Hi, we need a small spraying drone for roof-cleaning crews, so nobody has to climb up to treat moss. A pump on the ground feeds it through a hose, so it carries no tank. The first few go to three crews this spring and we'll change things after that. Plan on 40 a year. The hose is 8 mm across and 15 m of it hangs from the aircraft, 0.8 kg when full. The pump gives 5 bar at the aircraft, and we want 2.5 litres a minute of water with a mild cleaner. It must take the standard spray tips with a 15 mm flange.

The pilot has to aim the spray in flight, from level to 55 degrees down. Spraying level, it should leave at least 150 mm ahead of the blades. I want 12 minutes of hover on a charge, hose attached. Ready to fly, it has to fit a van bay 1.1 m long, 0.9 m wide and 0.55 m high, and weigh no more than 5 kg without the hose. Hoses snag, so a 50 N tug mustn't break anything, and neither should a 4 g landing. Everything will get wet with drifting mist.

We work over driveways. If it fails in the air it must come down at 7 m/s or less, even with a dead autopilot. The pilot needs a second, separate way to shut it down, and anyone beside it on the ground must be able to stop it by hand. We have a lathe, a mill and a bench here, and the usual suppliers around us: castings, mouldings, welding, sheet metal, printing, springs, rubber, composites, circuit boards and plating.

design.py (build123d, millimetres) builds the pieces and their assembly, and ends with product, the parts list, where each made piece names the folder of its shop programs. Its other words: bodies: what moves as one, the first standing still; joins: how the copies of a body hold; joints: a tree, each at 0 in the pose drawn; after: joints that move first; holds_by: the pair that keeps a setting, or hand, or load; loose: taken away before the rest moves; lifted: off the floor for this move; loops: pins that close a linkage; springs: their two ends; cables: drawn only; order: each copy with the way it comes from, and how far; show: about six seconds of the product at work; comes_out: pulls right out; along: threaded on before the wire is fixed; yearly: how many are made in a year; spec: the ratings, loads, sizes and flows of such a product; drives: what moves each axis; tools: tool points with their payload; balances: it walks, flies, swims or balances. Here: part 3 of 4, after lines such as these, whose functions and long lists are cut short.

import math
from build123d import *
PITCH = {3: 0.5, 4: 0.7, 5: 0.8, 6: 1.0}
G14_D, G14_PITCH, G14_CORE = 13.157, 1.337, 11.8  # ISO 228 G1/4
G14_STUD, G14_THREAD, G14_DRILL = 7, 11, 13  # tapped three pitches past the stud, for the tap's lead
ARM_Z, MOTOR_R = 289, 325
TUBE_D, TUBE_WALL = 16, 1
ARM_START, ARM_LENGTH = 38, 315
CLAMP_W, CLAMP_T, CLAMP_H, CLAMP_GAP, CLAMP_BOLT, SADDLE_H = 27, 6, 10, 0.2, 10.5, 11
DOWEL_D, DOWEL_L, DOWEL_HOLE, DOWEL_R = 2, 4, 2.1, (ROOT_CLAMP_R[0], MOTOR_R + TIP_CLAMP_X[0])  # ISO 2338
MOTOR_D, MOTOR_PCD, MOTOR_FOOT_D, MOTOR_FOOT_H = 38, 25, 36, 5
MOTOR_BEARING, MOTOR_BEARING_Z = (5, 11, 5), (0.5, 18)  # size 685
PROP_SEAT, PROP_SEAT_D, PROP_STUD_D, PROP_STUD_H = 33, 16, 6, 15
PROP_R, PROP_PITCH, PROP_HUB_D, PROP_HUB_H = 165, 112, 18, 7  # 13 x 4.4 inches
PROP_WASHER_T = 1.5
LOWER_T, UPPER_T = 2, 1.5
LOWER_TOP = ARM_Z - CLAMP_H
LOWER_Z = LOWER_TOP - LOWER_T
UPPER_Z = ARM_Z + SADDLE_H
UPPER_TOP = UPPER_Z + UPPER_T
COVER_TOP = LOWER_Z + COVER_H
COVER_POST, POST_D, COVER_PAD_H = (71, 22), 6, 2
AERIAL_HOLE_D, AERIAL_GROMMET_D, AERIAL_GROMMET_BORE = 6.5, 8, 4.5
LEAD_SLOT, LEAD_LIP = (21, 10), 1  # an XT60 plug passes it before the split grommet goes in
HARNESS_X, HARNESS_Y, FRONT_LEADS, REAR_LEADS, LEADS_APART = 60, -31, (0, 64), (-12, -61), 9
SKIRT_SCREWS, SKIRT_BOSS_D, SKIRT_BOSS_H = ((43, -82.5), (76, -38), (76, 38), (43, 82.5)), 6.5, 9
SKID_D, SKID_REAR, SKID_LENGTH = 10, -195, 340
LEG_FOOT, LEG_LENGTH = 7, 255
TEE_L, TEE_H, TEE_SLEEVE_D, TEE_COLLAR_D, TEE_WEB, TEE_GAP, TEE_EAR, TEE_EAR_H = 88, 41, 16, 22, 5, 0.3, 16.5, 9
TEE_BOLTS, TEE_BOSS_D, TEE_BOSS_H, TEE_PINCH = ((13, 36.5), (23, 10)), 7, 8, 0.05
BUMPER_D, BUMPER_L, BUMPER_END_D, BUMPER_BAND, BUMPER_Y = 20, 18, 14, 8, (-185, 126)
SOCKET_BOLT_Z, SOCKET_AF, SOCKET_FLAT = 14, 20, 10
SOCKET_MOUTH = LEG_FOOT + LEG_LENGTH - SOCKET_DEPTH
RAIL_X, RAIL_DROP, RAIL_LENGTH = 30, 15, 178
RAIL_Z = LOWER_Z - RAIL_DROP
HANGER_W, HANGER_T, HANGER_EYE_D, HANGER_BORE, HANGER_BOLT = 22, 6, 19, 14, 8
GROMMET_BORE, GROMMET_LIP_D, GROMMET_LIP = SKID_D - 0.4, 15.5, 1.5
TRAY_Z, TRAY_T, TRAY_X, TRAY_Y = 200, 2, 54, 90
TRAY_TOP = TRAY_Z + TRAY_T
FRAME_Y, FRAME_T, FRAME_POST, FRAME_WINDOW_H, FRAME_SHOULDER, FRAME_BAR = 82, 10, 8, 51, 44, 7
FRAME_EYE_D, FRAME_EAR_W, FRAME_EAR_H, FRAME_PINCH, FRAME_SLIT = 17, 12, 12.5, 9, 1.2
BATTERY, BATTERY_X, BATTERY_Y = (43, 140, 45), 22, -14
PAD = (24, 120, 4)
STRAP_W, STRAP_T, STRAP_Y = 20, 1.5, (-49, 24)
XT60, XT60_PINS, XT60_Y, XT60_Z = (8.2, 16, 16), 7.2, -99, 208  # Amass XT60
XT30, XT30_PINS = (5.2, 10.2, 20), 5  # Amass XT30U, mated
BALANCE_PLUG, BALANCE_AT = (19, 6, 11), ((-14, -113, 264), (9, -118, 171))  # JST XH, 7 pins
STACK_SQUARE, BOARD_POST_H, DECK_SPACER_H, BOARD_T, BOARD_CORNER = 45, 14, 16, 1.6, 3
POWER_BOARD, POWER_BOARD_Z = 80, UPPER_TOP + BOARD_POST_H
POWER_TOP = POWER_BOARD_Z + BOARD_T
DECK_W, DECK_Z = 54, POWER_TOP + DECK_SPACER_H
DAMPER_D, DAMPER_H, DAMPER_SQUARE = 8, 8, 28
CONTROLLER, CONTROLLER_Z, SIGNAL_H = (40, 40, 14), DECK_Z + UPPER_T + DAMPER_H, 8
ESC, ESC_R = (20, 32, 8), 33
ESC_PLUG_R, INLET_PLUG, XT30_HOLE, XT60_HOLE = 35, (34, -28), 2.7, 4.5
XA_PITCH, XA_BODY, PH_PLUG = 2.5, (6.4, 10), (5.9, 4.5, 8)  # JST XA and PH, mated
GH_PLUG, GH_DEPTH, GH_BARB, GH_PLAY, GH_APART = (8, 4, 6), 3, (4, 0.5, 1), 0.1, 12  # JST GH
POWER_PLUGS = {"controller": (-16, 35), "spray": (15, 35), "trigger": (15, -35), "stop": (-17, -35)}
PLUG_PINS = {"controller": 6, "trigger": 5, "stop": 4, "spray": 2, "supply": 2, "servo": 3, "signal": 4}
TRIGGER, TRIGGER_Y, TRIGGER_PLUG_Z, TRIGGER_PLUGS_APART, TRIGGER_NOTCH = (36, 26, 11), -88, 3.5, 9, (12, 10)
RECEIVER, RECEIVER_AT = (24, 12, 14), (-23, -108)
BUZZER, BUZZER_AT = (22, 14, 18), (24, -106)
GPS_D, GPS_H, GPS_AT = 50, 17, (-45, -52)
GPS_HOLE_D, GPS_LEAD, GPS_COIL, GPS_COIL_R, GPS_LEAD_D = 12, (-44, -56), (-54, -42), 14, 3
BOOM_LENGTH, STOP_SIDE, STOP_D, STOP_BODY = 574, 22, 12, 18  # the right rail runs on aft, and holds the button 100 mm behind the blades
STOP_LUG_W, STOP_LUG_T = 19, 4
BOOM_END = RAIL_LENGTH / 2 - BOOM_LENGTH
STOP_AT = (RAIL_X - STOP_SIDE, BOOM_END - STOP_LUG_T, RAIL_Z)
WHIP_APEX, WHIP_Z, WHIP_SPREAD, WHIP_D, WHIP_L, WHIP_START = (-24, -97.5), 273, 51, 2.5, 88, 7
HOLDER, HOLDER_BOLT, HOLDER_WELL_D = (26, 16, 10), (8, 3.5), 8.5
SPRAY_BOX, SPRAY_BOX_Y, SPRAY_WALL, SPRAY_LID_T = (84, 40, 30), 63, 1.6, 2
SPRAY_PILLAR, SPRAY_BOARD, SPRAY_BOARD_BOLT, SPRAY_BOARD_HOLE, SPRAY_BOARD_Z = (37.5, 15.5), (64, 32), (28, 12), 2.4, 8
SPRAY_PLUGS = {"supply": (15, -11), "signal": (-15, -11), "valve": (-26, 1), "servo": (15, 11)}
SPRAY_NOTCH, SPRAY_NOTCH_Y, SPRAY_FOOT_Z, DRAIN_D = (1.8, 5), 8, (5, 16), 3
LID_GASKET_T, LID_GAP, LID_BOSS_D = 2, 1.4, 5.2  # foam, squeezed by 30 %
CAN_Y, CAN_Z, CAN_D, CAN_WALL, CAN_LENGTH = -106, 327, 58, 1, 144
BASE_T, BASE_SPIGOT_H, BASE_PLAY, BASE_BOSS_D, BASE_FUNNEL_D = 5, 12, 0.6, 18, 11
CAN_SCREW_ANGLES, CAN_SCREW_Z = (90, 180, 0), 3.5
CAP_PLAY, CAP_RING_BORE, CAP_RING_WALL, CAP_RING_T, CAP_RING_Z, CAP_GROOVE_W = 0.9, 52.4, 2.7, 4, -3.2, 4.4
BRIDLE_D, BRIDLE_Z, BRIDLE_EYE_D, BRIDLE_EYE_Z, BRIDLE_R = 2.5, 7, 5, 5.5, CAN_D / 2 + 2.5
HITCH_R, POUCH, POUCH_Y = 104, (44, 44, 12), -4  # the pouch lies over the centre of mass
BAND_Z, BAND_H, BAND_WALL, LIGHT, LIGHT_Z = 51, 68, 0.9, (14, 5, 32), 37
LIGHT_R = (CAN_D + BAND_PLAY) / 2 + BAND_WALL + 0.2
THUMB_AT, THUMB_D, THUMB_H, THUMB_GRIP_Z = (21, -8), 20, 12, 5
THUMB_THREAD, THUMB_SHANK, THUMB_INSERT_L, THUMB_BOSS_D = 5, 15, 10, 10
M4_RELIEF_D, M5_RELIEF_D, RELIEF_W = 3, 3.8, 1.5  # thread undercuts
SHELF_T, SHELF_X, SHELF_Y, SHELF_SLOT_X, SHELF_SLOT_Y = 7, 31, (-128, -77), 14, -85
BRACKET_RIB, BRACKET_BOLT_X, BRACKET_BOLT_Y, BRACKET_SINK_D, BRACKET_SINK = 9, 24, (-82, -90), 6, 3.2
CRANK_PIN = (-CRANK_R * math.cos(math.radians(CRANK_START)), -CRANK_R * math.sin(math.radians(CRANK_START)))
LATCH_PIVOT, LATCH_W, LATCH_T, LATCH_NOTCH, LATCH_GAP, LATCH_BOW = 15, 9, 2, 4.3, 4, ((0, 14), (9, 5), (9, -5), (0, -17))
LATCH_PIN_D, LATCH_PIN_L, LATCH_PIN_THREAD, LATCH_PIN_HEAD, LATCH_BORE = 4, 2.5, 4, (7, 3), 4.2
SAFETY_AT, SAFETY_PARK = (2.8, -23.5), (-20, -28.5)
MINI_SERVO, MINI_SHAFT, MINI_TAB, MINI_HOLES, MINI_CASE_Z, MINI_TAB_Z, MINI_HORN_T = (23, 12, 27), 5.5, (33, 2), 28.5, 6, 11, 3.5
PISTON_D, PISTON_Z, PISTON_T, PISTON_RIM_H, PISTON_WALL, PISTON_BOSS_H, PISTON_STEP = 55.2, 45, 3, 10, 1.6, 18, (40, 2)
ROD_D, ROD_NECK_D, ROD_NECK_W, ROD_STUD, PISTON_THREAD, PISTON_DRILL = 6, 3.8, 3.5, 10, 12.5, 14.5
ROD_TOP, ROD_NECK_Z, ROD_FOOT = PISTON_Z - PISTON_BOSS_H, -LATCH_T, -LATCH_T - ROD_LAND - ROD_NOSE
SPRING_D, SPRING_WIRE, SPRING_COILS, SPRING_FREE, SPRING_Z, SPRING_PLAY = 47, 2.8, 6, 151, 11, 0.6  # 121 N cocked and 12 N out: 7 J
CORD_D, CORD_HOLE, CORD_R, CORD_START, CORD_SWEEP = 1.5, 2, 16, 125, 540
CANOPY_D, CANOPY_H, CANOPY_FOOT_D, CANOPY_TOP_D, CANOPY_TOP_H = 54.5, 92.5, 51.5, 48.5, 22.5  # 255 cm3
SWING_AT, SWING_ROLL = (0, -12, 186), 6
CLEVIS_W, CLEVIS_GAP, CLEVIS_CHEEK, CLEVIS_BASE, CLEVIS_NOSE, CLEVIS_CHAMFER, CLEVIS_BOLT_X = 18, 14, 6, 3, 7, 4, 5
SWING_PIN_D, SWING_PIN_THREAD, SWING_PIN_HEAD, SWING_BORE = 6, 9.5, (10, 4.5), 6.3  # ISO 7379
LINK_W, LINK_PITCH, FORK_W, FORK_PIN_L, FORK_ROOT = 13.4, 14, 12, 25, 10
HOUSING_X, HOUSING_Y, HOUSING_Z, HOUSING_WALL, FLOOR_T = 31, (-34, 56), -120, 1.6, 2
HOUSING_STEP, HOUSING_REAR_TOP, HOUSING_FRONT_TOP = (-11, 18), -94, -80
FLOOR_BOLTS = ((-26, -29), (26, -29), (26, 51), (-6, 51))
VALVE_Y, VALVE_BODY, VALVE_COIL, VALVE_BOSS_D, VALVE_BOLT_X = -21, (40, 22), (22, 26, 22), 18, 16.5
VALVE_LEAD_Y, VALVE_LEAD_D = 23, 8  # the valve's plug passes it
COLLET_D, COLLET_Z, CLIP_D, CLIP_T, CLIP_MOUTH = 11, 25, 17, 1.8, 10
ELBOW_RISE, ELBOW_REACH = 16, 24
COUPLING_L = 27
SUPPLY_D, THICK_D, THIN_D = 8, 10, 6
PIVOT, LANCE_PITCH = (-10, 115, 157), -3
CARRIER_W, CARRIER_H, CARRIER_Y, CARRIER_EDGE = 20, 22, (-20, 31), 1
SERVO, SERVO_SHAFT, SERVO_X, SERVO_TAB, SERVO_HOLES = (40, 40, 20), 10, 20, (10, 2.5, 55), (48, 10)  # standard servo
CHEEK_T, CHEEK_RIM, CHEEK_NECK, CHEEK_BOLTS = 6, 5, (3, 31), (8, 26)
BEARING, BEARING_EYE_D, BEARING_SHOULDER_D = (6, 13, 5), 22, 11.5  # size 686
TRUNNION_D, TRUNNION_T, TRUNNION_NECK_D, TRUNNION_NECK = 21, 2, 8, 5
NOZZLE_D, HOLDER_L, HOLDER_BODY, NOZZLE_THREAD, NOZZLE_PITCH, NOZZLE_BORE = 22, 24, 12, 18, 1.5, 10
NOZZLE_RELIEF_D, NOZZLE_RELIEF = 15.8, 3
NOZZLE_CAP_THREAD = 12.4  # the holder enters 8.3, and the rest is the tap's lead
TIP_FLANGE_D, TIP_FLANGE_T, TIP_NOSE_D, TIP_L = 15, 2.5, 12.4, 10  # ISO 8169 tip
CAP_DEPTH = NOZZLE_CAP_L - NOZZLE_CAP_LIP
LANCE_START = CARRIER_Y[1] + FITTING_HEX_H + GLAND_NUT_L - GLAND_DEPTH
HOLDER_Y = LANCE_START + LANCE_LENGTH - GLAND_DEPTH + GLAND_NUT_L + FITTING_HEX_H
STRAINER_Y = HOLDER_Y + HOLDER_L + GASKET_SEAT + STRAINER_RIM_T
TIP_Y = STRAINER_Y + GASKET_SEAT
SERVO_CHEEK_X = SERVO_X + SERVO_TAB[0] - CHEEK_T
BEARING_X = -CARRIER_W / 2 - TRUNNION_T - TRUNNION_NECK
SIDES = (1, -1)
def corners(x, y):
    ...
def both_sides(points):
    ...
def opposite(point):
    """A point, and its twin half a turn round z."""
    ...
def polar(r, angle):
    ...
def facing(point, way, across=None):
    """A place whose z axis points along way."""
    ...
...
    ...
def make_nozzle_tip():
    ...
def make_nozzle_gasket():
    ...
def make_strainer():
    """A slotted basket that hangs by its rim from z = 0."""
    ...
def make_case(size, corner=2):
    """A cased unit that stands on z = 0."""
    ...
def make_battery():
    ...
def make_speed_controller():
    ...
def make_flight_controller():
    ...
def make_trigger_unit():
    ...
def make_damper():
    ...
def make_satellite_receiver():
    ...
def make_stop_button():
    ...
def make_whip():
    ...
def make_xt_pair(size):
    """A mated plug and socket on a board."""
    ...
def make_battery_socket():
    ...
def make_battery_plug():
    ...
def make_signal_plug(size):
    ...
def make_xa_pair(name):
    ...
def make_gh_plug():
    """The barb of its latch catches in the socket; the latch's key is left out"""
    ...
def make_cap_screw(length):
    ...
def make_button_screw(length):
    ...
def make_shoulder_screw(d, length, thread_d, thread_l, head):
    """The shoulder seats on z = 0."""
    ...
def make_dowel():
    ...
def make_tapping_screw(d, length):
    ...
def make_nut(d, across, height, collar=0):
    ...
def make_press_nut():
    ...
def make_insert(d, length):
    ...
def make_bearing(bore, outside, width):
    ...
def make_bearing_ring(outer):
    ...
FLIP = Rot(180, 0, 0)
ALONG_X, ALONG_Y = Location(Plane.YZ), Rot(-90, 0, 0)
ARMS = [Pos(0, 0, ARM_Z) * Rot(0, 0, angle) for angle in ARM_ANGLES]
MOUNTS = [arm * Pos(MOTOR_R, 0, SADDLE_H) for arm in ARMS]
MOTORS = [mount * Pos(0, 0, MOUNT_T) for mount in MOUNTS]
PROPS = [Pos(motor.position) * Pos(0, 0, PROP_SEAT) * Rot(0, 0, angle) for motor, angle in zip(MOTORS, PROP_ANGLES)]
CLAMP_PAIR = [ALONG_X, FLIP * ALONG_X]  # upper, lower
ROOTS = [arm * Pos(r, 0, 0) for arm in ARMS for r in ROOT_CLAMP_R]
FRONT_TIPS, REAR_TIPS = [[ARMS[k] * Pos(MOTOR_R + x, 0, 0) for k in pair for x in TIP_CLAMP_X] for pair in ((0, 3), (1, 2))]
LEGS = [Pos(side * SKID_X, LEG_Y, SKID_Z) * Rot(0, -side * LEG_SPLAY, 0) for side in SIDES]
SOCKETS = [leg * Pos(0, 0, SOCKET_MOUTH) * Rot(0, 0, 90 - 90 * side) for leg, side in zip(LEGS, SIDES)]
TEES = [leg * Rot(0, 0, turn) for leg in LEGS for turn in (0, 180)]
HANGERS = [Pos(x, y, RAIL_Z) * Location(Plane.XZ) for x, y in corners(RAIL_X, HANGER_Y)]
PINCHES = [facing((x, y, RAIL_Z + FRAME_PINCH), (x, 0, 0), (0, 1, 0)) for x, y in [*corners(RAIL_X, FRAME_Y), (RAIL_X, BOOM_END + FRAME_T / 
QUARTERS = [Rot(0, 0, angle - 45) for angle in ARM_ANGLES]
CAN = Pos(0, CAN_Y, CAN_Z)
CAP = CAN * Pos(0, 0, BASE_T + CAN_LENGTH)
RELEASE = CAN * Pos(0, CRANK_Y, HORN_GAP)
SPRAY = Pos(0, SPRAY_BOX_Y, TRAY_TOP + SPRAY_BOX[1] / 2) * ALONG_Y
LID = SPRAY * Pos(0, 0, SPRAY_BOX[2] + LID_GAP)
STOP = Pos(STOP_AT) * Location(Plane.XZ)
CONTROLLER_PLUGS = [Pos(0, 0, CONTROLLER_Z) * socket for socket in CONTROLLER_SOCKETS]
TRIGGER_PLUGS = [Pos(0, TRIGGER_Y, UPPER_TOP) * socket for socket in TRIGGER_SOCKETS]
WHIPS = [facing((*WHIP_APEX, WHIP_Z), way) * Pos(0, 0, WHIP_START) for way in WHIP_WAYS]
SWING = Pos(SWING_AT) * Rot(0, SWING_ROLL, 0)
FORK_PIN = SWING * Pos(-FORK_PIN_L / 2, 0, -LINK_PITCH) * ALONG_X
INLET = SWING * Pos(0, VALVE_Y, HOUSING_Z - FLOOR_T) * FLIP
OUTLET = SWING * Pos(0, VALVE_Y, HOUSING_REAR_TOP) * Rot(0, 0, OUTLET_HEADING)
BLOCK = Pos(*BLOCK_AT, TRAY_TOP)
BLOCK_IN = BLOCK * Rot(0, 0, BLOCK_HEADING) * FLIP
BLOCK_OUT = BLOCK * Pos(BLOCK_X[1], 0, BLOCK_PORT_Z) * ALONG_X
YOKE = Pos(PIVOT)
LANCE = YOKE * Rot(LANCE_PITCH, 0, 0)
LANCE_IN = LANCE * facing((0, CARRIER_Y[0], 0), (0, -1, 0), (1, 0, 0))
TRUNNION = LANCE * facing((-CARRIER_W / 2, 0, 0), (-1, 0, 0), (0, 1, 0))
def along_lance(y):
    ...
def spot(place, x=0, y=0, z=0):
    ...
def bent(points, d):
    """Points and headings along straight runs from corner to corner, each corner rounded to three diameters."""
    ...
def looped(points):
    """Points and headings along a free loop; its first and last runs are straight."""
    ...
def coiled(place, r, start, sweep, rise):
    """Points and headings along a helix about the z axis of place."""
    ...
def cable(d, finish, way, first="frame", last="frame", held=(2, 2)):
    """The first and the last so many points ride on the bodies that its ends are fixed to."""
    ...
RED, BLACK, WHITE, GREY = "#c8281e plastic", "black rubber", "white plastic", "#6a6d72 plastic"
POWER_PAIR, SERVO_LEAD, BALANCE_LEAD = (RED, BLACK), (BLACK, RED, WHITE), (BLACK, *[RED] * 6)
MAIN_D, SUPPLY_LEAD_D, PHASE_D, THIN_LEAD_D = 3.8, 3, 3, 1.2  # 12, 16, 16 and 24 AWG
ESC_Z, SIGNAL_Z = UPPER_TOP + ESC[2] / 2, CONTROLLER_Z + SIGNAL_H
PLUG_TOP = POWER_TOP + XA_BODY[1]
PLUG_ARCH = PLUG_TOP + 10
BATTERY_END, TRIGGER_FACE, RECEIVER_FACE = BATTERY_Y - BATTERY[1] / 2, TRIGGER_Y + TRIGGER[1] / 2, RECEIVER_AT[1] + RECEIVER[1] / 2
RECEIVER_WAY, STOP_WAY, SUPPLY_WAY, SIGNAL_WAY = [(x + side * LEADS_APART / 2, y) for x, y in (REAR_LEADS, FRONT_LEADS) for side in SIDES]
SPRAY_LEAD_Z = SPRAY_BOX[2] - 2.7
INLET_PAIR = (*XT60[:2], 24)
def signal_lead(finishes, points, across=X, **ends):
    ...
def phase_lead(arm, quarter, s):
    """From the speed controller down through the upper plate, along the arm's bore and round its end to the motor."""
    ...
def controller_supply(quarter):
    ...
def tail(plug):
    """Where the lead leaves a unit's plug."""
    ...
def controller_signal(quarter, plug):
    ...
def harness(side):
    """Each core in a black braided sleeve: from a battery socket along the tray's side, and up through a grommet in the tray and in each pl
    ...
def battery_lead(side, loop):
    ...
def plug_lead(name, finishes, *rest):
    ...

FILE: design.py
def aerial_lead(way, up, *rest):
    x, y = WHIP_APEX
    foot = (x + 0.9 * way[0], y + 0.9 * way[1])
    return cable(1, GREY, bent([(x + WHIP_START * way[0], y + WHIP_START * way[1], WHIP_Z), (*foot, WHIP_Z), (*foot, up), *(rest or [(foot[0], RECEIVER_FACE, up)])], 1))


def spray_lead(name, finishes, *rest, **ends):
    """From its plug on the spray board out through the nearest notch."""
    x, y = SPRAY_PLUGS[name]
    side, notch = math.copysign(1, x), math.copysign(SPRAY_NOTCH_Y, y)
    top = SPRAY_BOARD_Z + BOARD_T + (XA_BODY[1] if name in PLUG_PINS else PH_PLUG[2])
    way = [spot(SPRAY, x, y, top), *[spot(SPRAY, *at, SPRAY_LEAD_Z) for at in ((x, y), (side * (SPRAY_BOX[0] / 2 - 7), notch), (side * (SPRAY_BOX[0] / 2 + 6), notch))]]
    return signal_lead(finishes, [*way, *rest], Vector(way[2]) - Vector(way[1]), **ends)


def drip_loop(x, y):
    """Below the notch, back up and over the spray box, and to the plates' front slots at x, y."""
    side, out = math.copysign(1, x), SPRAY_BOX[0] / 2 + 6
    over = spot(SPRAY, x, -SPRAY_BOX[1] / 2 - 5.5, SPRAY_LEAD_Z)
    return [*[spot(SPRAY, side * u, v, SPRAY_LEAD_Z) for u, v in ((out, 3), (out + 10, 3), (out + 10, -SPRAY_BOX[1] / 2 - 5.5))], over, (x, y, over[2])]


def satellite_lead():
    """Its coil is the slack that lets the cover be lifted off and laid aside."""
    start, low = tail(CONTROLLER_PLUGS[8]), SIGNAL_Z - 14
    coil = coiled(Pos(*GPS_COIL, low), GPS_COIL_R, 90, 900, 10)
    way = [(Vector(start), Vector(-1, 0, 0)), (Vector(-38, -20, low + 7), Vector(-1, -1, -1).normalized()), *coil,
           *[(Vector(*GPS_LEAD, z), Vector(0, 0, 1)) for z in (low + 20, COVER_TOP)]]
    return cable(GPS_LEAD_D, BLACK, way)


def bridle_leg(arm, hand):
    """Hitched round an arm's root, and laid up the cover into the pouch."""
    r, top = (TUBE_D + BRIDLE_D) / 2 + 0.1, COVER_TOP + 2
    hitch = coiled(arm * Pos(HITCH_R + 3, 0, 0) * ALONG_X, r, 90 - 90 * hand, 360 * hand, -3)
    foot = hitch[-1][0]
    sx, sy = math.copysign(1, foot.X), math.copysign(1, foot.Y)
    rest = bent([foot, (foot.X, foot.Y, top), (sx * 73, sy * 38, top), (sx * 55, sy * 18, top), (sx * POUCH[0] / 2, POUCH_Y + sy * 8, top)], BRIDLE_D)
    return cable(BRIDLE_D, "black fabric", hitch + rest[1:])


def piston_cord():
    """Knotted under the base and in the piston's cup, it keeps piston and spring once they have left the canister."""
    up, end = Vector(0, 0, 1), CORD_START + CORD_SWEEP
    way = [*[(Vector(spot(CAN, *polar(CORD_R, CORD_START), z)), up) for z in (0, BASE_T + 1)],
           *coiled(CAN * Pos(0, 0, SPRING_Z + 3), CORD_R, CORD_START + 28, CORD_SWEEP - 56, PISTON_Z - SPRING_Z - 14),
           *[(Vector(spot(CAN, *polar(CORD_R, end), PISTON_Z + z)), up) for z in (-PISTON_STEP[1] - 1, PISTON_T)]]
    return cable(CORD_D, "white fabric", way, last="piston")


# Rails and what they feed:
#   22.2 V, 30 A in hover with the hose and 90 A peak, shared by the two packs: XT60 plugs, 12 AWG harness, 60 A of fuse and an ideal diode a pack on the power board.
#     Four cut-off transistors feed the four 40 A speed controllers by XT30; each drives its sensorless motor by three leads in the arm.
#     The packs have no circuit of their own: the flight controller watches their voltage and lands at 21.6 V. They are charged off the aircraft, and flown as a pair.
#   22.2 V, 1.5 A, by a fifth cut-off transistor and a fuse, to the spray board: it switches the valve (0.2 A) and makes 6 V, 3 A for the lance servo,
#     both on the flight controller's lines.
#   Stop loop, on doubled contacts: the stop button and the trigger unit's relay lie in series in the gate line of all five transistors. Either cuts the four
#     motors and the lance servo, and lets the valve shut; the RUN line tells the flight controller.
#   5 V, 2 A from the power board: flight controller (and from it receiver, satellite receiver and the four throttle lines), and the
#     trigger unit's reserve cell (and from it release servo, light and buzzer).
#   The trigger unit fires the parachute on its own fall sensor, on the flight controller's line, or on the pilot's 868 MHz command by the right whip.
LEADS = [
    *[controller_supply(quarter) for quarter in QUARTERS],
    *[controller_signal(quarter, plug) for quarter, plug in zip(QUARTERS, CONTROLLER_PLUGS)],
    *[harness(side) for side in SIDES],
    battery_lead(1, [(54, -103, 251), (41, -113, 250), (30, -124, 238), (22, -127, 222), (21, -117, 212)]),
    battery_lead(-1, [(-63, -107, 248), (-66, -120, 238), (-49, -129, 223), (-29, -122, 213)]),
    # balance leads
    signal_lead(BALANCE_LEAD, [(-14, BATTERY_END, 222), (*BALANCE_AT[0][:2], 222), (*BALANCE_AT[0][:2], BALANCE_AT[0][2] - BALANCE_PLUG[2] / 2)]),
    signal_lead(BALANCE_LEAD, [(9, BATTERY_END, 213), (*BALANCE_AT[1][:2], 213), (*BALANCE_AT[1][:2], BALANCE_AT[1][2] + BALANCE_PLUG[2] / 2)]),
    # power board to flight controller, trigger unit, stop button and spray board
    signal_lead((BLACK, BLACK, RED, RED, WHITE, GREY), [(*POWER_PLUGS["controller"], PLUG_TOP), (-GH_APART, POWER_PLUGS["controller"][1], SIGNAL_Z), tail(CONTROLLER_PLUGS[4])]),
    plug_lead("trigger", (BLACK, BLACK, RED, WHITE, WHITE), *[(TRIGGER_NOTCH[0], y, z) for y, z in ((-58, PLUG_ARCH), (-58, UPPER_TOP + 3), (TRIGGER_FACE, UPPER_TOP + 3))]),
    # the stop button's lead passes over the rear frame, and is laced to the boom's side
    plug_lead("stop", (WHITE, WHITE, GREY, GREY), (*STOP_WAY, PLUG_ARCH), (*STOP_WAY, LOWER_Z - 10.5), (0, STOP_WAY[1], LOWER_Z - 10.5), (0, -93, LOWER_Z - 10.5),
              *[(RAIL_X - SKID_D / 2 - 1.5, y, RAIL_Z) for y in (-112, STOP_AT[1] + 59)], spot(STOP, 0, 0, -STOP_BODY - 16), spot(STOP, 0, 0, -STOP_BODY)),
    spray_lead("supply", POWER_PAIR, *drip_loop(*SUPPLY_WAY), (*SUPPLY_WAY, PLUG_ARCH), (POWER_PLUGS["spray"][0], 54, PLUG_ARCH), (*POWER_PLUGS["spray"], PLUG_ARCH), (*POWER_PLUGS["spray"], PLUG_TOP)),
    # flight controller to spray board, receiver and trigger unit
    spray_lead("signal", (WHITE, BLACK, WHITE), *drip_loop(*SIGNAL_WAY), (*SIGNAL_WAY, SIGNAL_Z), (0, 40, SIGNAL_Z), tail(CONTROLLER_PLUGS[5])),
    signal_lead(SERVO_LEAD, [tail(CONTROLLER_PLUGS[6]), (0, -52, SIGNAL_Z), (*RECEIVER_WAY, SIGNAL_Z), *[(x, y, LOWER_TOP + 10) for x, y in (RECEIVER_WAY, (-16, -92), (-16, RECEIVER_FACE))]]),
    signal_lead((WHITE, BLACK), [tail(CONTROLLER_PLUGS[7]), *[(TRIGGER_NOTCH[0], y, z) for y, z in ((-66, SIGNAL_Z), (-66, UPPER_TOP + 8), (TRIGGER_FACE, UPPER_TOP + 8))]]),
    # trigger unit to release servo, light and buzzer
    signal_lead(SERVO_LEAD, [tail(TRIGGER_PLUGS[0]), spot(TRIGGER_PLUGS[0], 0, 0, 27), spot(RELEASE, -28, 0, -16), spot(RELEASE, -28, 0, 29), spot(RELEASE, MINI_SHAFT - MINI_SERVO[0], 0, 29)]),
    signal_lead((WHITE, RED), [tail(TRIGGER_PLUGS[1]), spot(TRIGGER_PLUGS[1], 0, 0, 25), spot(CAN, 17, -31, -15), spot(CAN, 16, -31, 24), spot(CAN, 0, -33, 52), spot(CAN, 0, -33, BAND_Z + LIGHT_Z - LIGHT[2] / 2)]),
    signal_lead(POWER_PAIR, [tail(TRIGGER_PLUGS[2]), spot(TRIGGER_PLUGS[2], 0, 0, 8.5), *[(x, -109.5, LOWER_TOP + 10) for x in (7, BUZZER_AT[0] - BUZZER[0] / 2)]]),
    # spray board to lance servo and valve
    spray_lead("servo", SERVO_LEAD, (48, 101, TRAY_TOP + 12), (44, 99, PIVOT[2]), (44, PIVOT[1] - SERVO_SHAFT, PIVOT[2])),
    spray_lead("valve", POWER_PAIR, (-48, 102, TRAY_TOP + 12), (-48, 102, TRAY_TOP - 17), (-20, 30, 186), spot(SWING, 0, VALVE_LEAD_Y, -22),
               spot(SWING, 0, VALVE_LEAD_Y, HOUSING_Z + VALVE_H / 2 + 7), last="housing"),
]
CABLES = [
    *[phase_lead(arm, quarter, s * PHASE_D) for arm, quarter in zip(ARMS, QUARTERS) for s in (-1, 0, 1)],
    *[core for lead in LEADS for core in lead],
    satellite_lead(),
    # the right whip to the trigger unit, the left one to the radio receiver
    aerial_lead(WHIP_WAYS[0], UPPER_Z - 4, *[(-TRIGGER_PLUGS_APART / 2, y, z) for y, z in ((-108, UPPER_Z - 4), (-108, UPPER_TOP + 8), (TRIGGER_Y - TRIGGER[1] / 2, UPPER_TOP + 8))]),
    aerial_lead(WHIP_WAYS[1], LOWER_TOP + 7),
    # The aramid bridle, 300 daN. Its four legs of 450 meet the riser at a soft link, over the centre of mass and clear of the canister; their slack lies in the pouch, with the riser's tear-stitched strap.
    *[bridle_leg(arm, -SIDES[k % 2]) for k, arm in enumerate(ARMS)],
    cable(BRIDLE_D, "black fabric", bent([spot(CAP, 0, CANOPY_TOP_D / 2, BRIDLE_Z), spot(CAP, 0, BRIDLE_R, BRIDLE_Z), (0, CAN_Y + BRIDLE_R, COVER_TOP + 2),
                                          (0, POUCH_Y - POUCH[1] / 2, COVER_TOP + 2)], BRIDLE_D)),
    piston_cord(),
    # hoses: supply from the ground, valve to outlet block, outlet block to lance; of the supply hose only the last half metre is drawn
    cable(SUPPLY_D, WHITE, looped([spot(INLET, 0, 0, 29), spot(INLET, 0, 0, 45), (-22, -37, -30), (-31, -42, -96), (-54, -52, -212), (-101, -71, -380), (-110, -74, -410)]), first="housing", held=(99, 0)),
    cable(THICK_D, BLACK, looped([spot(OUTLET, ELBOW_REACH, 0, ELBOW_RISE), spot(OUTLET, 42, 0, ELBOW_RISE), (-62, -77, 113), (-81, -95, 123), (-91, -112, 143), (-84, -124, 163), (-64, -128, 175),
                                  (-38, -121, 181), (-11, -98, 183), (14, -54, 184), spot(BLOCK_IN, 50, 0, ELBOW_RISE), spot(BLOCK_IN, ELBOW_REACH, 0, ELBOW_RISE)]), first="housing"),
    cable(THIN_D, BLACK, looped([spot(BLOCK_OUT, 0, 0, COUPLING_L), spot(BLOCK_OUT, 0, 0, COUPLING_L + 6), (143, 14, 222), (153, 1, 207), (154, -12, 187), (139, -16, 167), (107, -2, 160), (75, 30, 163), (62, 62, 160),
                                 spot(LANCE_IN, 44, 0, ELBOW_RISE), spot(LANCE_IN, ELBOW_REACH, 0, ELBOW_RISE)]), last="lance"),
]

if __name__ == "__main__":
    clamp_half, saddle, arm_tube, motor_plate, press_nut, spinner = make_clamp_half(), make_clamp_saddle(), make_arm_tube(), make_motor_plate(), make_press_nut(), make_spinner()
    motor_base, motor_stator, motor_bell, motor_bearing = make_motor_base(), make_motor_stator(), make_motor_bell(), make_bearing(*MOTOR_BEARING)
    left_propeller, right_propeller, propeller_washer, arm_bush, dowel = make_propeller(1), make_propeller(-1), make_propeller_washer(), make_arm_bush(), make_dowel()
    leg_socket, leg_tube, skid_tube, tee_half, bumper, clear_tip = make_leg_socket(), make_leg_tube(), make_skid_tube(), make_tee_half(), make_skid_bumper(), make_clear_tip()

    rail, hanger, grommet, pad, strap, battery = make_rail(), make_rail_hanger(), make_grommet(GROMMET_BORE, HANGER_BORE, HANGER_T, GROMMET_LIP_D, GROMMET_LIP), make_battery_pad(), make_strap(), make_battery()
    lower_slot_grommet, upper_slot_grommet = make_slot_grommet(LOWER_T), make_slot_grommet(UPPER_T)
    cover_post, tail_post, board_post, deck_spacer = make_cover_post(), make_tail_post(), make_board_post(), make_deck_spacer()
    damper, speed_controller = make_damper(), make_speed_controller()
    battery_socket, battery_plug, xt30_pair, xt60_pair = make_battery_socket(), make_battery_plug(), make_xt_pair(XT30), make_xt_pair(INLET_PAIR)
    gh_plug, balance_plug, whip, thumb_screw = make_gh_plug(), make_signal_plug(BALANCE_PLUG), make_whip(), make_thumb_screw()
    thick_elbow, tube_fitting, nozzle_gasket = make_elbow(THICK_D), make_tube_fitting(), make_nozzle_gasket()
    latch_pin = make_shoulder_screw(LATCH_PIN_D, LATCH_PIN_L, 3, LATCH_PIN_THREAD, LATCH_PIN_HEAD)
    clevis_bolt, fork_bolt = [make_shoulder_screw(SWING_PIN_D, length, 5, SWING_PIN_THREAD, SWING_PIN_HEAD) for length in (CLEVIS_GAP + CLEVIS_CHEEK, FORK_PIN_L)]
    m3x6, m3x8, m3x18, m3x25, m3x30 = [make_cap_screw(length) for length in (6, 8, 18, 25, 30)]
    button6, button8, button16, button18, button25 = [make_button_screw(length) for length in (6, 8, 16, 18, 25)]
    st29_short, st29, st29_long, st22 = *[make_tapping_screw(2.9, length) for length in (6.5, 9.5, 13)], make_tapping_screw(2.2, 6.5)
    lock_nut, m3_insert, m5_insert = make_nut(3, 5.5, 2.4, 1.6), make_insert(3, 6), make_insert(THUMB_THREAD, THUMB_INSERT_L)

    assembly = Compound(children=[
        Pos(0, 0, LOWER_Z) * make_lower_plate(),  # Lower plate-1
        Pos(0, 0, UPPER_Z) * make_upper_plate(),  # Upper plate-1
        Pos(*WHIP_APEX, LOWER_Z + LOWER_T / 2) * make_grommet(AERIAL_GROMMET_BORE, AERIAL_HOLE_D, LOWER_T, AERIAL_GROMMET_D, LEAD_LIP),  # Lower grommet-1
        *[Pos(0, 0, LOWER_Z + LOWER_T / 2) * slot * lower_slot_grommet for slot in PLATE_SLOTS],  # Lower harness grommet
        *[Pos(0, 0, UPPER_Z + UPPER_T / 2) * slot * upper_slot_grommet for slot in PLATE_SLOTS],  # Upper harness grommet
        *[root * CLAMP_PAIR[1] * clamp_half for root in ROOTS],  # Root clamp
        *[root * CLAMP_PAIR[0] * saddle for root in ROOTS],  # Root saddle
        *[arm * Pos(r, 0, SADDLE_H - DOWEL_L) * dowel for arm in ARMS for r in DOWEL_R],  # Arm dowel
        *[Pos(x, y, LOWER_Z) * FLIP * button18 for x, y in ROOT_BOLTS],  # Root screw
        *[Pos(x, y, UPPER_TOP) * button6 for x, y in ROOT_BOLTS],  # Deck screw
        *[arm * Pos(ARM_START, 0, 0) * ALONG_X * arm_tube for arm in ARMS],  # Arm tube
        *[arm * end * arm_bush for arm in ARMS for end in (Pos(ARM_START, 0, 0) * ALONG_X * FLIP, Pos(ARM_START + ARM_LENGTH, 0, 0) * ALONG_X)],  # Arm bush
        *[place * CLAMP_PAIR[0] * saddle for place in FRONT_TIPS],  # Front tip saddle
        *[place * CLAMP_PAIR[1] * clamp_half for place in FRONT_TIPS],  # Front tip clamp
        *[place * CLAMP_PAIR[0] * saddle for place in REAR_TIPS],  # Rear tip saddle
        *[place * CLAMP_PAIR[1] * clamp_half for place in REAR_TIPS],  # Rear tip clamp
        *[mount * motor_plate for mount in MOUNTS],  # Motor plate
        *[motor * Pos(x, y, 0) * button6 for motor in MOTORS for x, y in MOUNT_BOLTS],  # Mount screw
        *[arm * Pos(MOTOR_R + x, y, -CLAMP_H) * FLIP * button16 for arm in ARMS for x, y in MOUNT_BOLTS],  # Clamp screw
        *[motor * motor_base for motor in MOTORS],  # Motor base
        *[motor * motor_stator for motor in MOTORS],  # Motor stator
        *[motor * Pos(0, 0, z) * motor_bearing for motor in MOTORS for z in MOTOR_BEARING_Z],  # Motor bearing
        *[motor * motor_bell for motor in MOTORS[0::2]],  # Motor bell
        *[motor * motor_bell for motor in MOTORS[1::2]],  # Left-hand motor bell
        *[mount * Pos(x, y, 0) * FLIP * m3x6 for mount in MOUNTS for x, y in MOTOR_BOLTS],  # Motor screw
        *[prop * left_propeller for prop in PROPS[0::2]],  # Anticlockwise propeller
        *[prop * right_propeller for prop in PROPS[1::2]],  # Clockwise propeller
        *[prop * Pos(0, 0, PROP_HUB_H) * propeller_washer for prop in PROPS],  # Propeller washer
        *[prop * Pos(0, 0, PROP_HUB_H + PROP_WASHER_T) * spinner for prop in PROPS[0::2]],  # Spinner nut
        *[prop * Pos(0, 0, PROP_HUB_H + PROP_WASHER_T) * spinner for prop in PROPS[1::2]],  # Left-hand spinner nut

        Pos(0, 0, LOWER_Z) * make_cover(),  # Cover-1
        Pos(0, 0, LOWER_Z) * make_right_skirt(),  # Right skirt-1
        Pos(0, 0, LOWER_Z) * make_left_skirt(),  # Left skirt-1
        *[Pos(x, y, LOWER_TOP) * st29 for x, y in both_sides(SKIRT_SCREWS)],  # Skirt screw
        *[Pos(x, y, UPPER_TOP) * cover_post for x, y in corners(*COVER_POST)],  # Cover post
        *[Pos(x, y, COVER_TOP) * button8 for x, y in corners(*COVER_POST)],  # Cover screw
        *[Pos(x, y, UPPER_Z) * FLIP * button6 for x, y in corners(*COVER_POST) + STACK_BOLTS],  # Post screw

        *[socket * leg_socket for socket in SOCKETS],  # Leg socket
        *[Pos(x, y, LOWER_TOP) * m3x8 for x, y in SOCKET_BOLTS],  # Socket screw
        *[leg * Pos(0, 0, LEG_FOOT) * leg_tube for leg in LEGS],  # Leg tube
        *[leg * Pos(0, SOCKET_AF / 2, SOCKET_MOUTH + SOCKET_BOLT_Z) * ALONG_Y * m3x25 for leg in LEGS],  # Leg bolt
        *[leg * Pos(0, -SOCKET_AF / 2, SOCKET_MOUTH + SOCKET_BOLT_Z) * ALONG_Y * FLIP * lock_nut for leg in LEGS],  # Leg nut
        *[tee * tee_half for tee in TEES],  # Tee half
        *[tee * Pos(TEE_WEB, y, z) * ALONG_X * st29_long for tee in TEES for y, z in TEE_BOLTS],  # Tee screw
        *[leg * Pos(0, SKID_REAR, 0) * ALONG_Y * skid_tube for leg in LEGS],  # Skid tube
        *[leg * Pos(0, y, 0) * ALONG_Y * bumper for leg in LEGS for y in BUMPER_Y],  # Skid bumper
        *[leg * Pos(0, BUMPER_Y[1] + BUMPER_L / 2, 0) * ALONG_Y * clear_tip for leg in LEGS],  # Clear tip

        Pos(RAIL_X, BOOM_END, RAIL_Z) * ALONG_Y * make_boom(),  # Boom-1
        Pos(RAIL_X, BOOM_END, RAIL_Z) * make_button_holder(),  # Button holder-1
        Pos(-RAIL_X, -RAIL_LENGTH / 2, RAIL_Z) * ALONG_Y * rail,  # Rail-1
        *[place * hanger for place in HANGERS],  # Rail hanger
        *[place * grommet for place in HANGERS],  # Grommet
        *[Pos(x, y, LOWER_TOP) * button8 for x, y in HANGER_BOLTS],  # Hanger screw
        Pos(0, FRAME_Y, TRAY_TOP) * make_front_frame(),  # Front frame-1
        Pos(0, -FRAME_Y, TRAY_TOP) * make_rear_frame(),  # Rear frame-1
        *[pinch * Pos(0, 0, FRAME_EAR_W / 2) * m3x18 for pinch in PINCHES],  # Pinch screw
        *[pinch * Pos(0, 0, -FRAME_EAR_W / 2) * FLIP * lock_nut for pinch in PINCHES],  # Pinch nut
        *[Pos(x, y, TRAY_TOP) * FLIP * m3_insert for x, y in TRAY_BOLTS[:4]],  # Frame insert
        Pos(0, 0, TRAY_Z) * make_tray(),  # Tray-1
        *[Pos(0, 0, TRAY_Z + TRAY_T / 2) * slot * lower_slot_grommet for slot in HARNESS_SLOTS],  # Tray grommet
        *[Pos(x, y, TRAY_Z) * FLIP * button8 for x, y in TRAY_BOLTS[:6]],  # Tray screw
        *[Pos(x, y, TRAY_TOP) * button8 for x, y in HUNG_BOLTS],  # Rig screw
        *[Pos(side * BATTERY_X, BATTERY_Y, TRAY_TOP) * pad for side in SIDES],  # Battery pad
        *[Pos(side * BATTERY_X, BATTERY_Y, TRAY_TOP + PAD[2]) * battery for side in SIDES],  # Battery
        *[Pos(0, y, TRAY_Z) * strap for y in STRAP_Y],  # Strap
        *[Pos(side * HARNESS_X, XT60_Y, XT60_Z) * battery_socket for side in SIDES],  # Battery socket
        *[Pos(side * HARNESS_X, XT60_Y, XT60_Z + XT60[2]) * battery_plug for side in SIDES],  # Battery plug
        *[Pos(x, y, z - BALANCE_PLUG[2] / 2) * balance_plug for x, y, z in BALANCE_AT],  # Balance plug

        *[Pos(x, y, UPPER_TOP) * board_post for x, y in STACK_BOLTS],  # Board post
        Pos(0, 0, POWER_BOARD_Z) * make_power_board(),  # Power board-1
        *[quarter * Pos(ESC_PLUG_R, 0, POWER_TOP) * xt30_pair for quarter in QUARTERS],  # Motor supply plug
        *[Pos(x, y, POWER_TOP) * xt60_pair for x, y in opposite(INLET_PLUG)],  # Inlet plug
        Pos(*POWER_PLUGS["controller"], POWER_TOP) * make_xa_pair("controller"),  # Power board plug-1
        Pos(*POWER_PLUGS["trigger"], POWER_TOP) * make_xa_pair("trigger"),  # Trigger supply plug-1
        Pos(*POWER_PLUGS["stop"], POWER_TOP) * make_xa_pair("stop"),  # Stop loop plug-1
        Pos(*POWER_PLUGS["spray"], POWER_TOP) * make_xa_pair("spray"),  # Spray feed plug-1
        *[Pos(x, y, POWER_TOP) * deck_spacer for x, y in STACK_BOLTS],  # Deck spacer
        Pos(0, 0, DECK_Z) * make_controller_deck(),  # Controller deck-1
        *[Pos(x, y, DECK_Z + UPPER_T) * button25 for x, y in STACK_BOLTS],  # Stack screw
        *[Pos(x, y, DECK_Z + UPPER_T) * damper for x, y in corners(DAMPER_SQUARE / 2, DAMPER_SQUARE / 2)],  # Damper
        Pos(0, 0, CONTROLLER_Z) * make_flight_controller(),  # Flight controller-1
        *[place * gh_plug for place in CONTROLLER_PLUGS],  # Controller plug
        *[quarter * Pos(ESC_R, 0, UPPER_TOP) * speed_controller for quarter in QUARTERS],  # Speed controller
        Pos(0, TRIGGER_Y, UPPER_TOP) * make_trigger_unit(),  # Trigger unit-1
        *[place * gh_plug for place in TRIGGER_PLUGS],  # Trigger plug
        Pos(*RECEIVER_AT, LOWER_TOP) * make_case(RECEIVER, 1),  # Radio receiver-1
        Pos(*BUZZER_AT, LOWER_TOP) * make_case(BUZZER, 1),  # Buzzer-1
        Pos(*GPS_AT, COVER_TOP) * make_satellite_receiver(),  # Satellite receiver-1
        STOP * make_stop_button(),  # Stop button-1
        STOP * Pos(0, 0, -STOP_LUG_T) * FLIP * make_nut(STOP_D, 14, 2),  # Button nut-1
        Pos(*WHIP_APEX, LOWER_Z) * make_antenna_holder(),  # Antenna holder-1
        *[Pos(x, y, LOWER_TOP) * press_nut for x, y in HOLDER_BOLTS],  # Holder nut
        *[Pos(x, y, LOWER_Z - HOLDER[2]) * FLIP * button16 for x, y in HOLDER_BOLTS],  # Holder screw
        WHIPS[0] * whip,  # Rescue antenna-1
        WHIPS[1] * whip,  # Whip antenna-1
        SPRAY * make_spray_box(),  # Spray box-1
        LID * make_spray_lid(),  # Spray lid-1
        LID * Pos(0, 0, -LID_GASKET_T) * make_lid_gasket(),  # Lid gasket-1
        SPRAY * Pos(0, 0, SPRAY_BOARD_Z) * make_spray_board(),  # Spray board-1
        SPRAY * Pos(*SPRAY_PLUGS["supply"], SPRAY_BOARD_Z + BOARD_T) * make_xa_pair("supply"),  # Spray board plug-1
        SPRAY * Pos(*SPRAY_PLUGS["signal"], SPRAY_BOARD_Z + BOARD_T) * make_xa_pair("signal"),  # Spray signal plug-1
        SPRAY * Pos(*SPRAY_PLUGS["servo"], SPRAY_BOARD_Z + BOARD_T) * make_xa_pair("servo"),  # Servo plug-1
        SPRAY * Pos(*SPRAY_PLUGS["valve"], SPRAY_BOARD_Z + BOARD_T) * make_signal_plug(PH_PLUG),  # Valve plug-1
        *[SPRAY * Pos(x, y, SPRAY_BOARD_Z + BOARD_T) * st22 for x, y in corners(*SPRAY_BOARD_BOLT)],  # Board screw
        *[LID * Pos(x, y, SPRAY_LID_T) * st29 for x, y in corners(*SPRAY_PILLAR)],  # Lid screw
        *[Pos(x, y, TRAY_Z) * FLIP * st29 for x, y in TRAY_BOLTS[6:]],  # Box screw

        Pos(0, 0, UPPER_TOP) * make_canister_bracket(),  # Canister bracket-1
        *[Pos(x, y, LOWER_TOP) * tail_post for x, y in BRACKET_BOLTS],  # Tail post
        *[Pos(x, y, LOWER_Z) * FLIP * button8 for x, y in BRACKET_BOLTS],  # Tail screw
        *[Pos(x, y, CAN_Z - BRACKET_SINK) * m3x30 for x, y in BRACKET_BOLTS],  # Bracket screw
        CAN * make_canister_base(),  # Canister base-1
        *[CAN * Pos(x, y, 0) * FLIP * m5_insert for x, y in both_sides([THUMB_AT])],  # Base insert
        *[CAN * Pos(x, y, -SHELF_T) * FLIP * thumb_screw for x, y in both_sides([THUMB_AT])],  # Thumb screw
        CAN * Pos(0, 0, BASE_T) * make_canister(),  # Canister-1
        *[CAN * facing((*polar(CAN_D / 2, a), BASE_T + CAN_SCREW_Z), (*polar(1, a), 0)) * st29_short for a in CAN_SCREW_ANGLES],  # Canister screw
        CAP * make_canister_cap(),  # Canister cap-1
        CAP * Pos(0, 0, CAP_RING_Z - CAP_RING_T / 2) * make_cap_ring(),  # Cap ring-1
        CAN * Pos(0, 0, BAND_Z) * make_light_band(),  # Light band-1
        CAN * Pos(0, -LIGHT_R, BAND_Z + LIGHT_Z) * Location(Plane.XZ) * make_case((LIGHT[0], LIGHT[2], LIGHT[1]), 5),  # Green light-1
        CAN * Pos(0, 0, SPRING_Z) * make_ejector_spring(),  # Ejector spring-1
        CAN * Pos(0, 0, PISTON_Z) * make_piston(),  # Piston-1
        CAN * make_piston_rod(),  # Piston rod-1
        CAN * Pos(0, 0, PISTON_Z + PISTON_T) * make_canopy(),  # Canopy-1
        Pos(0, POUCH_Y, COVER_TOP) * make_case(POUCH, 8),  # Bridle pouch-1
        RELEASE * make_release_servo(),  # Release servo-1
        RELEASE * make_release_horn(),  # Release horn-1
        *[RELEASE * Pos(x, y, MINI_TAB_Z + MINI_TAB[1]) * st22 for x, y in MINI_BOLTS],  # Release servo screw
        CAN * Pos(0, 0, -LATCH_T) * make_latch(),  # Latch-1
        RELEASE * Pos(CRANK_PIN) * FLIP * latch_pin,  # Crank pin-1
        CAN * Pos(0, LATCH_PIVOT) * FLIP * m3_insert,  # Pivot insert-1
        CAN * Pos(0, LATCH_PIVOT) * FLIP * latch_pin,  # Latch pivot-1
        CAN * Pos(SAFETY_PARK) * make_safety_pin(),  # Safety pin-1

        Pos(SWING_AT) * make_clevis(),  # Clevis-1
        Pos(SWING_AT) * Location(Plane.XZ.offset(-CLEVIS_GAP / 2)) * clevis_bolt,  # Clevis bolt-1
        SWING * make_swing_link(),  # Swing link-1
        FORK_PIN * fork_bolt,  # Fork bolt-1
        FORK_PIN * FLIP * make_nut(5, 8, 4.7, 1.5),  # Fork nut-1
        SWING * make_valve_housing(),  # Valve housing-1
        SWING * Pos(0, 0, HOUSING_Z - FLOOR_T) * make_housing_floor(),  # Housing floor-1
        *[SWING * Pos(x, y, HOUSING_Z - FLOOR_T) * FLIP * st29 for x, y in FLOOR_BOLTS],  # Floor screw
        SWING * Pos(0, VALVE_Y, HOUSING_Z) * make_valve(),  # Solenoid valve-1
        *[SWING * Pos(side * VALVE_BOLT_X, VALVE_Y, HOUSING_REAR_TOP) * button8 for side in SIDES],  # Valve screw
        INLET * make_inlet_fitting(),  # Inlet fitting-1
        INLET * Pos(0, 0, COLLET_Z + 0.1) * make_collet_clip(),  # Collet clip-1
        *[place * thick_elbow for place in (OUTLET, BLOCK_IN)],  # Hose elbow
        BLOCK * make_outlet_block(),  # Outlet block-1
        BLOCK_OUT * make_coupling(),  # Brass coupling-1

        YOKE * Pos(SERVO_CHEEK_X, 0, 0) * ALONG_X * make_servo_cheek(),  # Servo cheek-1
        YOKE * Pos(BEARING_X - CHEEK_T, 0, 0) * ALONG_X * make_bearing_cheek(),  # Bearing cheek-1
        YOKE * Pos(BEARING_X - BEARING[2], 0, 0) * ALONG_X * make_bearing_ring(True),  # Bearing outer ring-1
        YOKE * Pos(BEARING_X - BEARING[2], 0, 0) * ALONG_X * make_bearing_ring(False),  # Bearing inner ring-1
        YOKE * Pos(SERVO_X, 0, 0) * ALONG_X * make_lance_servo(),  # Lance servo-1
        *[YOKE * Pos(SERVO_X + SERVO_TAB[0] + SERVO_TAB[1], y, z) * ALONG_X * m3x8 for y, z in SERVO_BOLTS],  # Servo screw
        LANCE * Pos(CARRIER_W / 2, 0, 0) * ALONG_X * make_lance_horn(),  # Lance horn-1
        LANCE * make_lance_carrier(),  # Lance carrier-1
        TRUNNION * make_trunnion(),  # Trunnion-1
        *[TRUNNION * Pos(x, y, TRUNNION_T) * m3x25 for x, y in HORN_BOLTS],  # Carrier screw
        LANCE_IN * make_elbow(THIN_D),  # Lance elbow-1
        along_lance(CARRIER_Y[1]) * tube_fitting,  # Root fitting-1
        along_lance(LANCE_START) * make_lance(),  # Lance-1
        along_lance(HOLDER_Y) * FLIP * tube_fitting,  # Nozzle fitting-1
        along_lance(HOLDER_Y) * make_nozzle_holder(),  # Nozzle holder-1
        along_lance(STRAINER_Y) * make_strainer(),  # Strainer-1
        *[along_lance(y) * nozzle_gasket for y in (HOLDER_Y + HOLDER_L, STRAINER_Y)],  # Nozzle gasket
        along_lance(TIP_Y) * make_nozzle_tip(),  # Nozzle tip-1
        along_lance(TIP_Y + TIP_FLANGE_T - CAP_DEPTH) * make_nozzle_cap(),  # Nozzle cap-1
    ])


# ================================================================ the product
def copies(name, count=1, block=0):
    """The names of count copies in a row, from the block-th such row."""
    return [f"{name}-{block * count + k + 1}" for k in range(count)]


def one(*names):
    return [f"{name}-1" for name in names]


def pairs(firsts, seconds, how):
    """Joins each of firsts to its share of seconds."""
    share = len(firsts) / len(seconds)
    return [[first, seconds[int(k // share)], how] for k, first in enumerate(firsts)]


def put(names, way=None, travel=40, **more):
    return {"put": names, **({"from": [round(v, 5) for v in way], "travel": travel} if way else {}), **more}


def heading(place, way=(0, 0, 1)):
    return tuple(Vector(spot(place, *way)) - place.position)


def thread(d, pitch, start, end, male=False):
    return {"male": male, "d": d, "pitch": pitch, "from": list(start), "to": list(end)}


def made(folder, material, finish, *threads, **more):
    return {"folder": folder, "material": material, "finish": finish, **({"threads": list(threads)} if threads else {}), **more}


def bought(name, material, finish, grams, *threads):
    return {"bought": name, "material": material, "finish": finish, "grams": grams, **({"threads": list(threads)} if threads else {})}


def carbon_tube(d, length, note=""):
    grams = round(math.pi * (d - TUBE_WALL) * TUBE_WALL * length * CARBON_DENSITY, 1)
    return bought(f"roll-wrapped carbon tube {d} x {d - 2 * TUBE_WALL}, cut to {length}{note}", "carbon fibre", "#1b1c1f plastic", grams)


def shoulder_screw(name, thread_d, thread_l, grams):
    return bought(name, "stainless steel 304", "blackened steel", grams, thread(thread_d, PITCH[thread_d], (0, 0, 0), (0, 0, -thread_l), male=True))


def stainless(name):
    return {"bought": name, "material": "stainless steel 304", "finish": "blackened steel"}


ALU, HARD_ALU, NYLON, ACETAL = "aluminium 6061-T6", "aluminium 7075-T6", "PA12", "acetal (POM)"
CARBON, MATT_BLACK, ORANGE, ORANGE_ANODISED = "#1b1c1f anodised", "#17181a plastic", "#e8481c plastic", "#e8581c anodised"
MOTOR = "brushless outrunner motor 3112, 600 rpm/V, 22.2 V 500 W"
LANCE_SERVO = "waterproof standard servo with disc horn, 6 V 2.1 A, 3.2 N m at stall"
RELEASE_SERVO = "waterproof steel-geared mini servo with disc horn, 180 degrees, 5 V, 0.6 N m at stall"
LANCE_BEARING = "sealed ball bearing 686-2RS, 6 x 13 x 5"
CARBON_DENSITY = 0.00155  # g/mm3
BOARD_PLUGS = {"controller": "Power board plug", "trigger": "Trigger supply plug", "stop": "Stop loop plug", "spray": "Spray feed plug",
               "supply": "Spray board plug", "signal": "Spray signal plug", "servo": "Servo plug", "valve": "Valve plug"}
POWER_PAIRS, SPRAY_PAIRS = [one(*[BOARD_PLUGS[name] for name in plugs]) for plugs in (POWER_PLUGS, SPRAY_PLUGS)]
G14_MALE = thread(G14_D, G14_PITCH, (0, 0, 0), (0, 0, -G14_STUD), male=True)
ABOVE, BELOW, FRONT, REAR, RIGHT, LEFT = (0, 0, 1), (0, 0, -1), (0, 1, 0), (0, -1, 0), (1, 0, 0), (-1, 0, 0)
PROPELLERS, BELLS, SPINNERS = [[f"{name}-{k}" for k in (1, 2) for name in hands]
                               for hands in (("Anticlockwise propeller", "Clockwise propeller"), ("Motor bell", "Left-hand motor bell"), ("Spinner nut", "Left-hand spinner nut"))]
PROP_STUD = thread(PROP_STUD_D, PITCH[6], (0, 0, PROP_SEAT + 4), (0, 0, PROP_SEAT + PROP_STUD_H), male=True)

TIP_SADDLES, TIP_CLAMPS = [[copies(f"{end} tip {kind}", 2, block) for end, block in (("Front", 0), ("Rear", 0), ("Rear", 1), ("Front", 1))] for kind in ("saddle", "clamp")]
ROTORS = ["front right rotor", "rear right rotor", "rear left rotor", "front left rotor"]
HOUSING_UP, LANCE_AHEAD = heading(SWING), heading(LANCE, FRONT)
HOUSING_DOWN, LANCE_BACK = heading(SWING, BELOW), heading(LANCE, REAR)


def arm_steps(k):
    """The arm is built aside, and clamped to the lower plate by itself."""
    motor = copies("Motor base", 1, k) + copies("Motor stator", 1, k) + copies("Motor bearing", 2, k) + [BELLS[k]]
    (root_dowel, tip_dowel), (inner, outer) = copies("Arm dowel", 2, k), copies("Root saddle", 2, k)
    return [{"group": f"arm {k + 1}", "steps": [
                put(copies("Motor plate", 1, k)), put(motor, ABOVE), put(copies("Motor screw", 4, k), BELOW),
                {"group": f"tip saddle {k + 1}", "steps": [put(TIP_SADDLES[k][:1]), put([tip_dowel], ABOVE)]}, put([f"@tip saddle {k + 1}"], BELOW), put(TIP_SADDLES[k][1:], BELOW),
                put(copies("Mount screw", 4, k), ABOVE), put(copies("Arm tube", 1, k), BELOW), put(TIP_CLAMPS[k], BELOW), put(copies("Clamp screw", 4, k), BELOW),
                *[put([bush], heading(ARMS[k], way), 15) for bush, way in zip(copies("Arm bush", 2, k), (LEFT, RIGHT))]]},
            {"group": f"root saddle {k + 1}", "steps": [put([inner]), put([root_dowel], ABOVE)]},
            put(copies("Root clamp", 2, k), ABOVE), put([f"@arm {k + 1}"], ABOVE), put([f"@root saddle {k + 1}"], ABOVE), put([outer], ABOVE), put(copies("Root screw", 4, k), BELOW)]


def leg_steps(k):
    right, left = heading(LEGS[k], RIGHT), heading(LEGS[k], LEFT)
    right_half, left_half = copies("Tee half", 2, k)
    rear, front = copies("Skid bumper", 2, k)
    return {"group": f"leg {k + 1}", "steps": [
        put([left_half]), put(copies("Skid tube", 1, k), right), put(copies("Leg tube", 1, k), right), put([right_half], right),
        put(copies("Tee screw", 2, 2 * k), right), put(copies("Tee screw", 2, 2 * k + 1), left), put([rear], REAR), put([front], FRONT), put(copies("Clear tip", 1, k), FRONT)]}


product = {
    "name": "Hose-fed roof spraying quadcopter",
    "yearly": 40,
    "balances": True,
    "pieces": {
        "Lower plate": made("lower_plate", HARD_ALU, CARBON),
        "Upper plate": made("upper_plate", HARD_ALU, CARBON),
        "Root clamp": made("clamp_half", ALU, CARBON),
        "Root saddle": made("clamp_saddle", ALU, CARBON),
        "Rear tip clamp": made("clamp_half", ALU, CARBON),
        "Front tip clamp": made("clamp_half", ALU, ORANGE_ANODISED),
        "Rear tip saddle": made("clamp_saddle", ALU, CARBON),
        "Front tip saddle": made("clamp_saddle", ALU, ORANGE_ANODISED),
        "Motor plate": made("motor_plate", HARD_ALU, CARBON),
        "Spinner nut": made("spinner", ALU, "aluminium"),
        "Left-hand spinner nut": made("left_spinner", ALU, "aluminium"),
        "Cover": made("cover", NYLON, MATT_BLACK),
        "Right skirt": made("right_skirt", NYLON, ORANGE),
        "Left skirt": made("left_skirt", NYLON, ORANGE),
        "Cover post": made("cover_post", ALU, "aluminium"),
        "Tail post": made("tail_post", ALU, CARBON),
        "Leg socket": made("leg_socket", ALU, CARBON),
        "Tee half": made("tee_half", NYLON, MATT_BLACK),
        "Skid bumper": made("skid_bumper", "rubber EPDM", "black rubber"),
        "Clear tip": made("clear_tip", "PVC", "clear"),
        "Rail hanger": made("rail_hanger", ALU, CARBON),
        "Front frame": made("front_frame", NYLON, MATT_BLACK),
        "Rear frame": made("rear_frame", NYLON, MATT_BLACK),
        "Button holder": made("button_holder", NYLON, MATT_BLACK),
        "Tray": made("tray", HARD_ALU, CARBON),
        "Battery pad": made("battery_pad", "foam", "black rubber"),
        "Board post": made("board_post", ALU, "aluminium"),
        "Deck spacer": made("deck_spacer", ALU, "aluminium"),
        "Controller deck": made("controller_deck", HARD_ALU, CARBON),
        "Power board": made("power_board", "FR4", "green plastic"),
        "Spray board": made("spray_board", "FR4", "green plastic"),
        "Spray box": made("spray_box", NYLON, MATT_BLACK),
        "Spray lid": made("spray_lid", NYLON, MATT_BLACK),
        "Lid gasket": made("lid_gasket", "foam", "black rubber"),
        "Antenna holder": made("antenna_holder", NYLON, MATT_BLACK),
        "Canister bracket": made("canister_bracket", NYLON, MATT_BLACK),
        "Canister base": made("canister_base", NYLON, MATT_BLACK),
        "Canister": made("canister", ALU, CARBON),
        "Canister cap": made("canister_cap", NYLON, "#f0641e plastic"),
        "Light band": made("light_band", NYLON, "white plastic"),
        "Thumb screw": made("thumb_screw", HARD_ALU, ORANGE_ANODISED, thread(THUMB_THREAD, PITCH[THUMB_THREAD], (0, 0, -THUMB_SHANK), (0, 0, -RELIEF_W), male=True)),
        "Ejector spring": made("ejector_spring", "stainless steel 304", "stainless steel"),
        "Piston": made("piston", ACETAL, "black plastic", thread(4, PITCH[4], (0, 0, -PISTON_BOSS_H), (0, 0, PISTON_THREAD - PISTON_BOSS_H))),
        "Piston rod": made("piston_rod", "stainless steel 303", "stainless steel", thread(4, PITCH[4], (0, 0, ROD_TOP + RELIEF_W), (0, 0, ROD_TOP + ROD_STUD), male=True)),
        "Cap ring": made("cap_ring", "foam", "black rubber"),
        "Swing link": made("swing_link", NYLON, MATT_BLACK),
        "Latch": made("latch", "phosphor bronze", "bronze"),
        "Clevis": made("clevis", ALU, CARBON),
        "Valve housing": made("valve_housing", NYLON, MATT_BLACK),
        "Housing floor": made("housing_floor", NYLON, MATT_BLACK),
        "Outlet block": made("outlet_block", ACETAL, "black plastic"),
        "Servo cheek": made("servo_cheek", ALU, CARBON),
        "Bearing cheek": made("bearing_cheek", ALU, CARBON),
        "Lance carrier": made("lance_carrier", ALU, CARBON),
        "Trunnion": made("trunnion", "stainless steel 303", "stainless steel"),
        "Lance": made("lance", "stainless steel 316", "stainless steel"),
        "Nozzle holder": made("nozzle_holder", ACETAL, "black plastic", thread(NOZZLE_THREAD, NOZZLE_PITCH, (0, 0, HOLDER_BODY + NOZZLE_RELIEF), (0, 0, HOLDER_L), male=True)),
        "Nozzle cap": made("nozzle_cap", ACETAL, "black plastic", thread(NOZZLE_THREAD, NOZZLE_PITCH, (0, 0, 0), (0, 0, NOZZLE_CAP_THREAD))),
        "Nozzle gasket": made("nozzle_gasket", "rubber EPDM", "black rubber"),

        "Arm tube": carbon_tube(TUBE_D, ARM_LENGTH, " and drilled"),
        "Leg tube": carbon_tube(TUBE_D, LEG_LENGTH, " and drilled"),
        "Skid tube": carbon_tube(SKID_D, SKID_LENGTH, " and drilled"),
        "Rail": carbon_tube(SKID_D, RAIL_LENGTH),
        # glass, as carbon would shade the whip above it
        "Boom": bought(f"roll-wrapped glass-fibre tube {SKID_D} x {SKID_D - 2 * TUBE_WALL}, cut to {BOOM_LENGTH}", "FR4", "black plastic", 31),
        "Motor base": bought(MOTOR, ALU, CARBON, 16, *[thread(3, PITCH[3], (x, y, 0), (x, y, MOTOR_FOOT_H)) for x, y in MOTOR_BOLTS]),
        "Motor stator": bought(MOTOR, "copper", "copper", 46),
        "Motor bearing": bought(MOTOR, "stainless steel 420", "steel", 2),
        "Motor bell": bought(MOTOR, "steel C45", CARBON, 36, PROP_STUD),
        "Left-hand motor bell": bought(MOTOR, "steel C45", CARBON, 36, {**PROP_STUD, "left": True}),
        "Anticlockwise propeller": bought("carbon propeller 13 x 4.4, anticlockwise", "PA6-GF30", "#34353a plastic", 17),
        "Clockwise propeller": bought("carbon propeller 13 x 4.4, clockwise", "PA6-GF30", "#34353a plastic", 17),
        "Propeller washer": bought("propeller washer 6 x 16 x 1.5", ALU, "aluminium", 0.7),
        "Speed controller": bought("sealed brushless speed controller 6S 40 A with current limit and bullet sockets", ALU, "#23304a paint", 14),
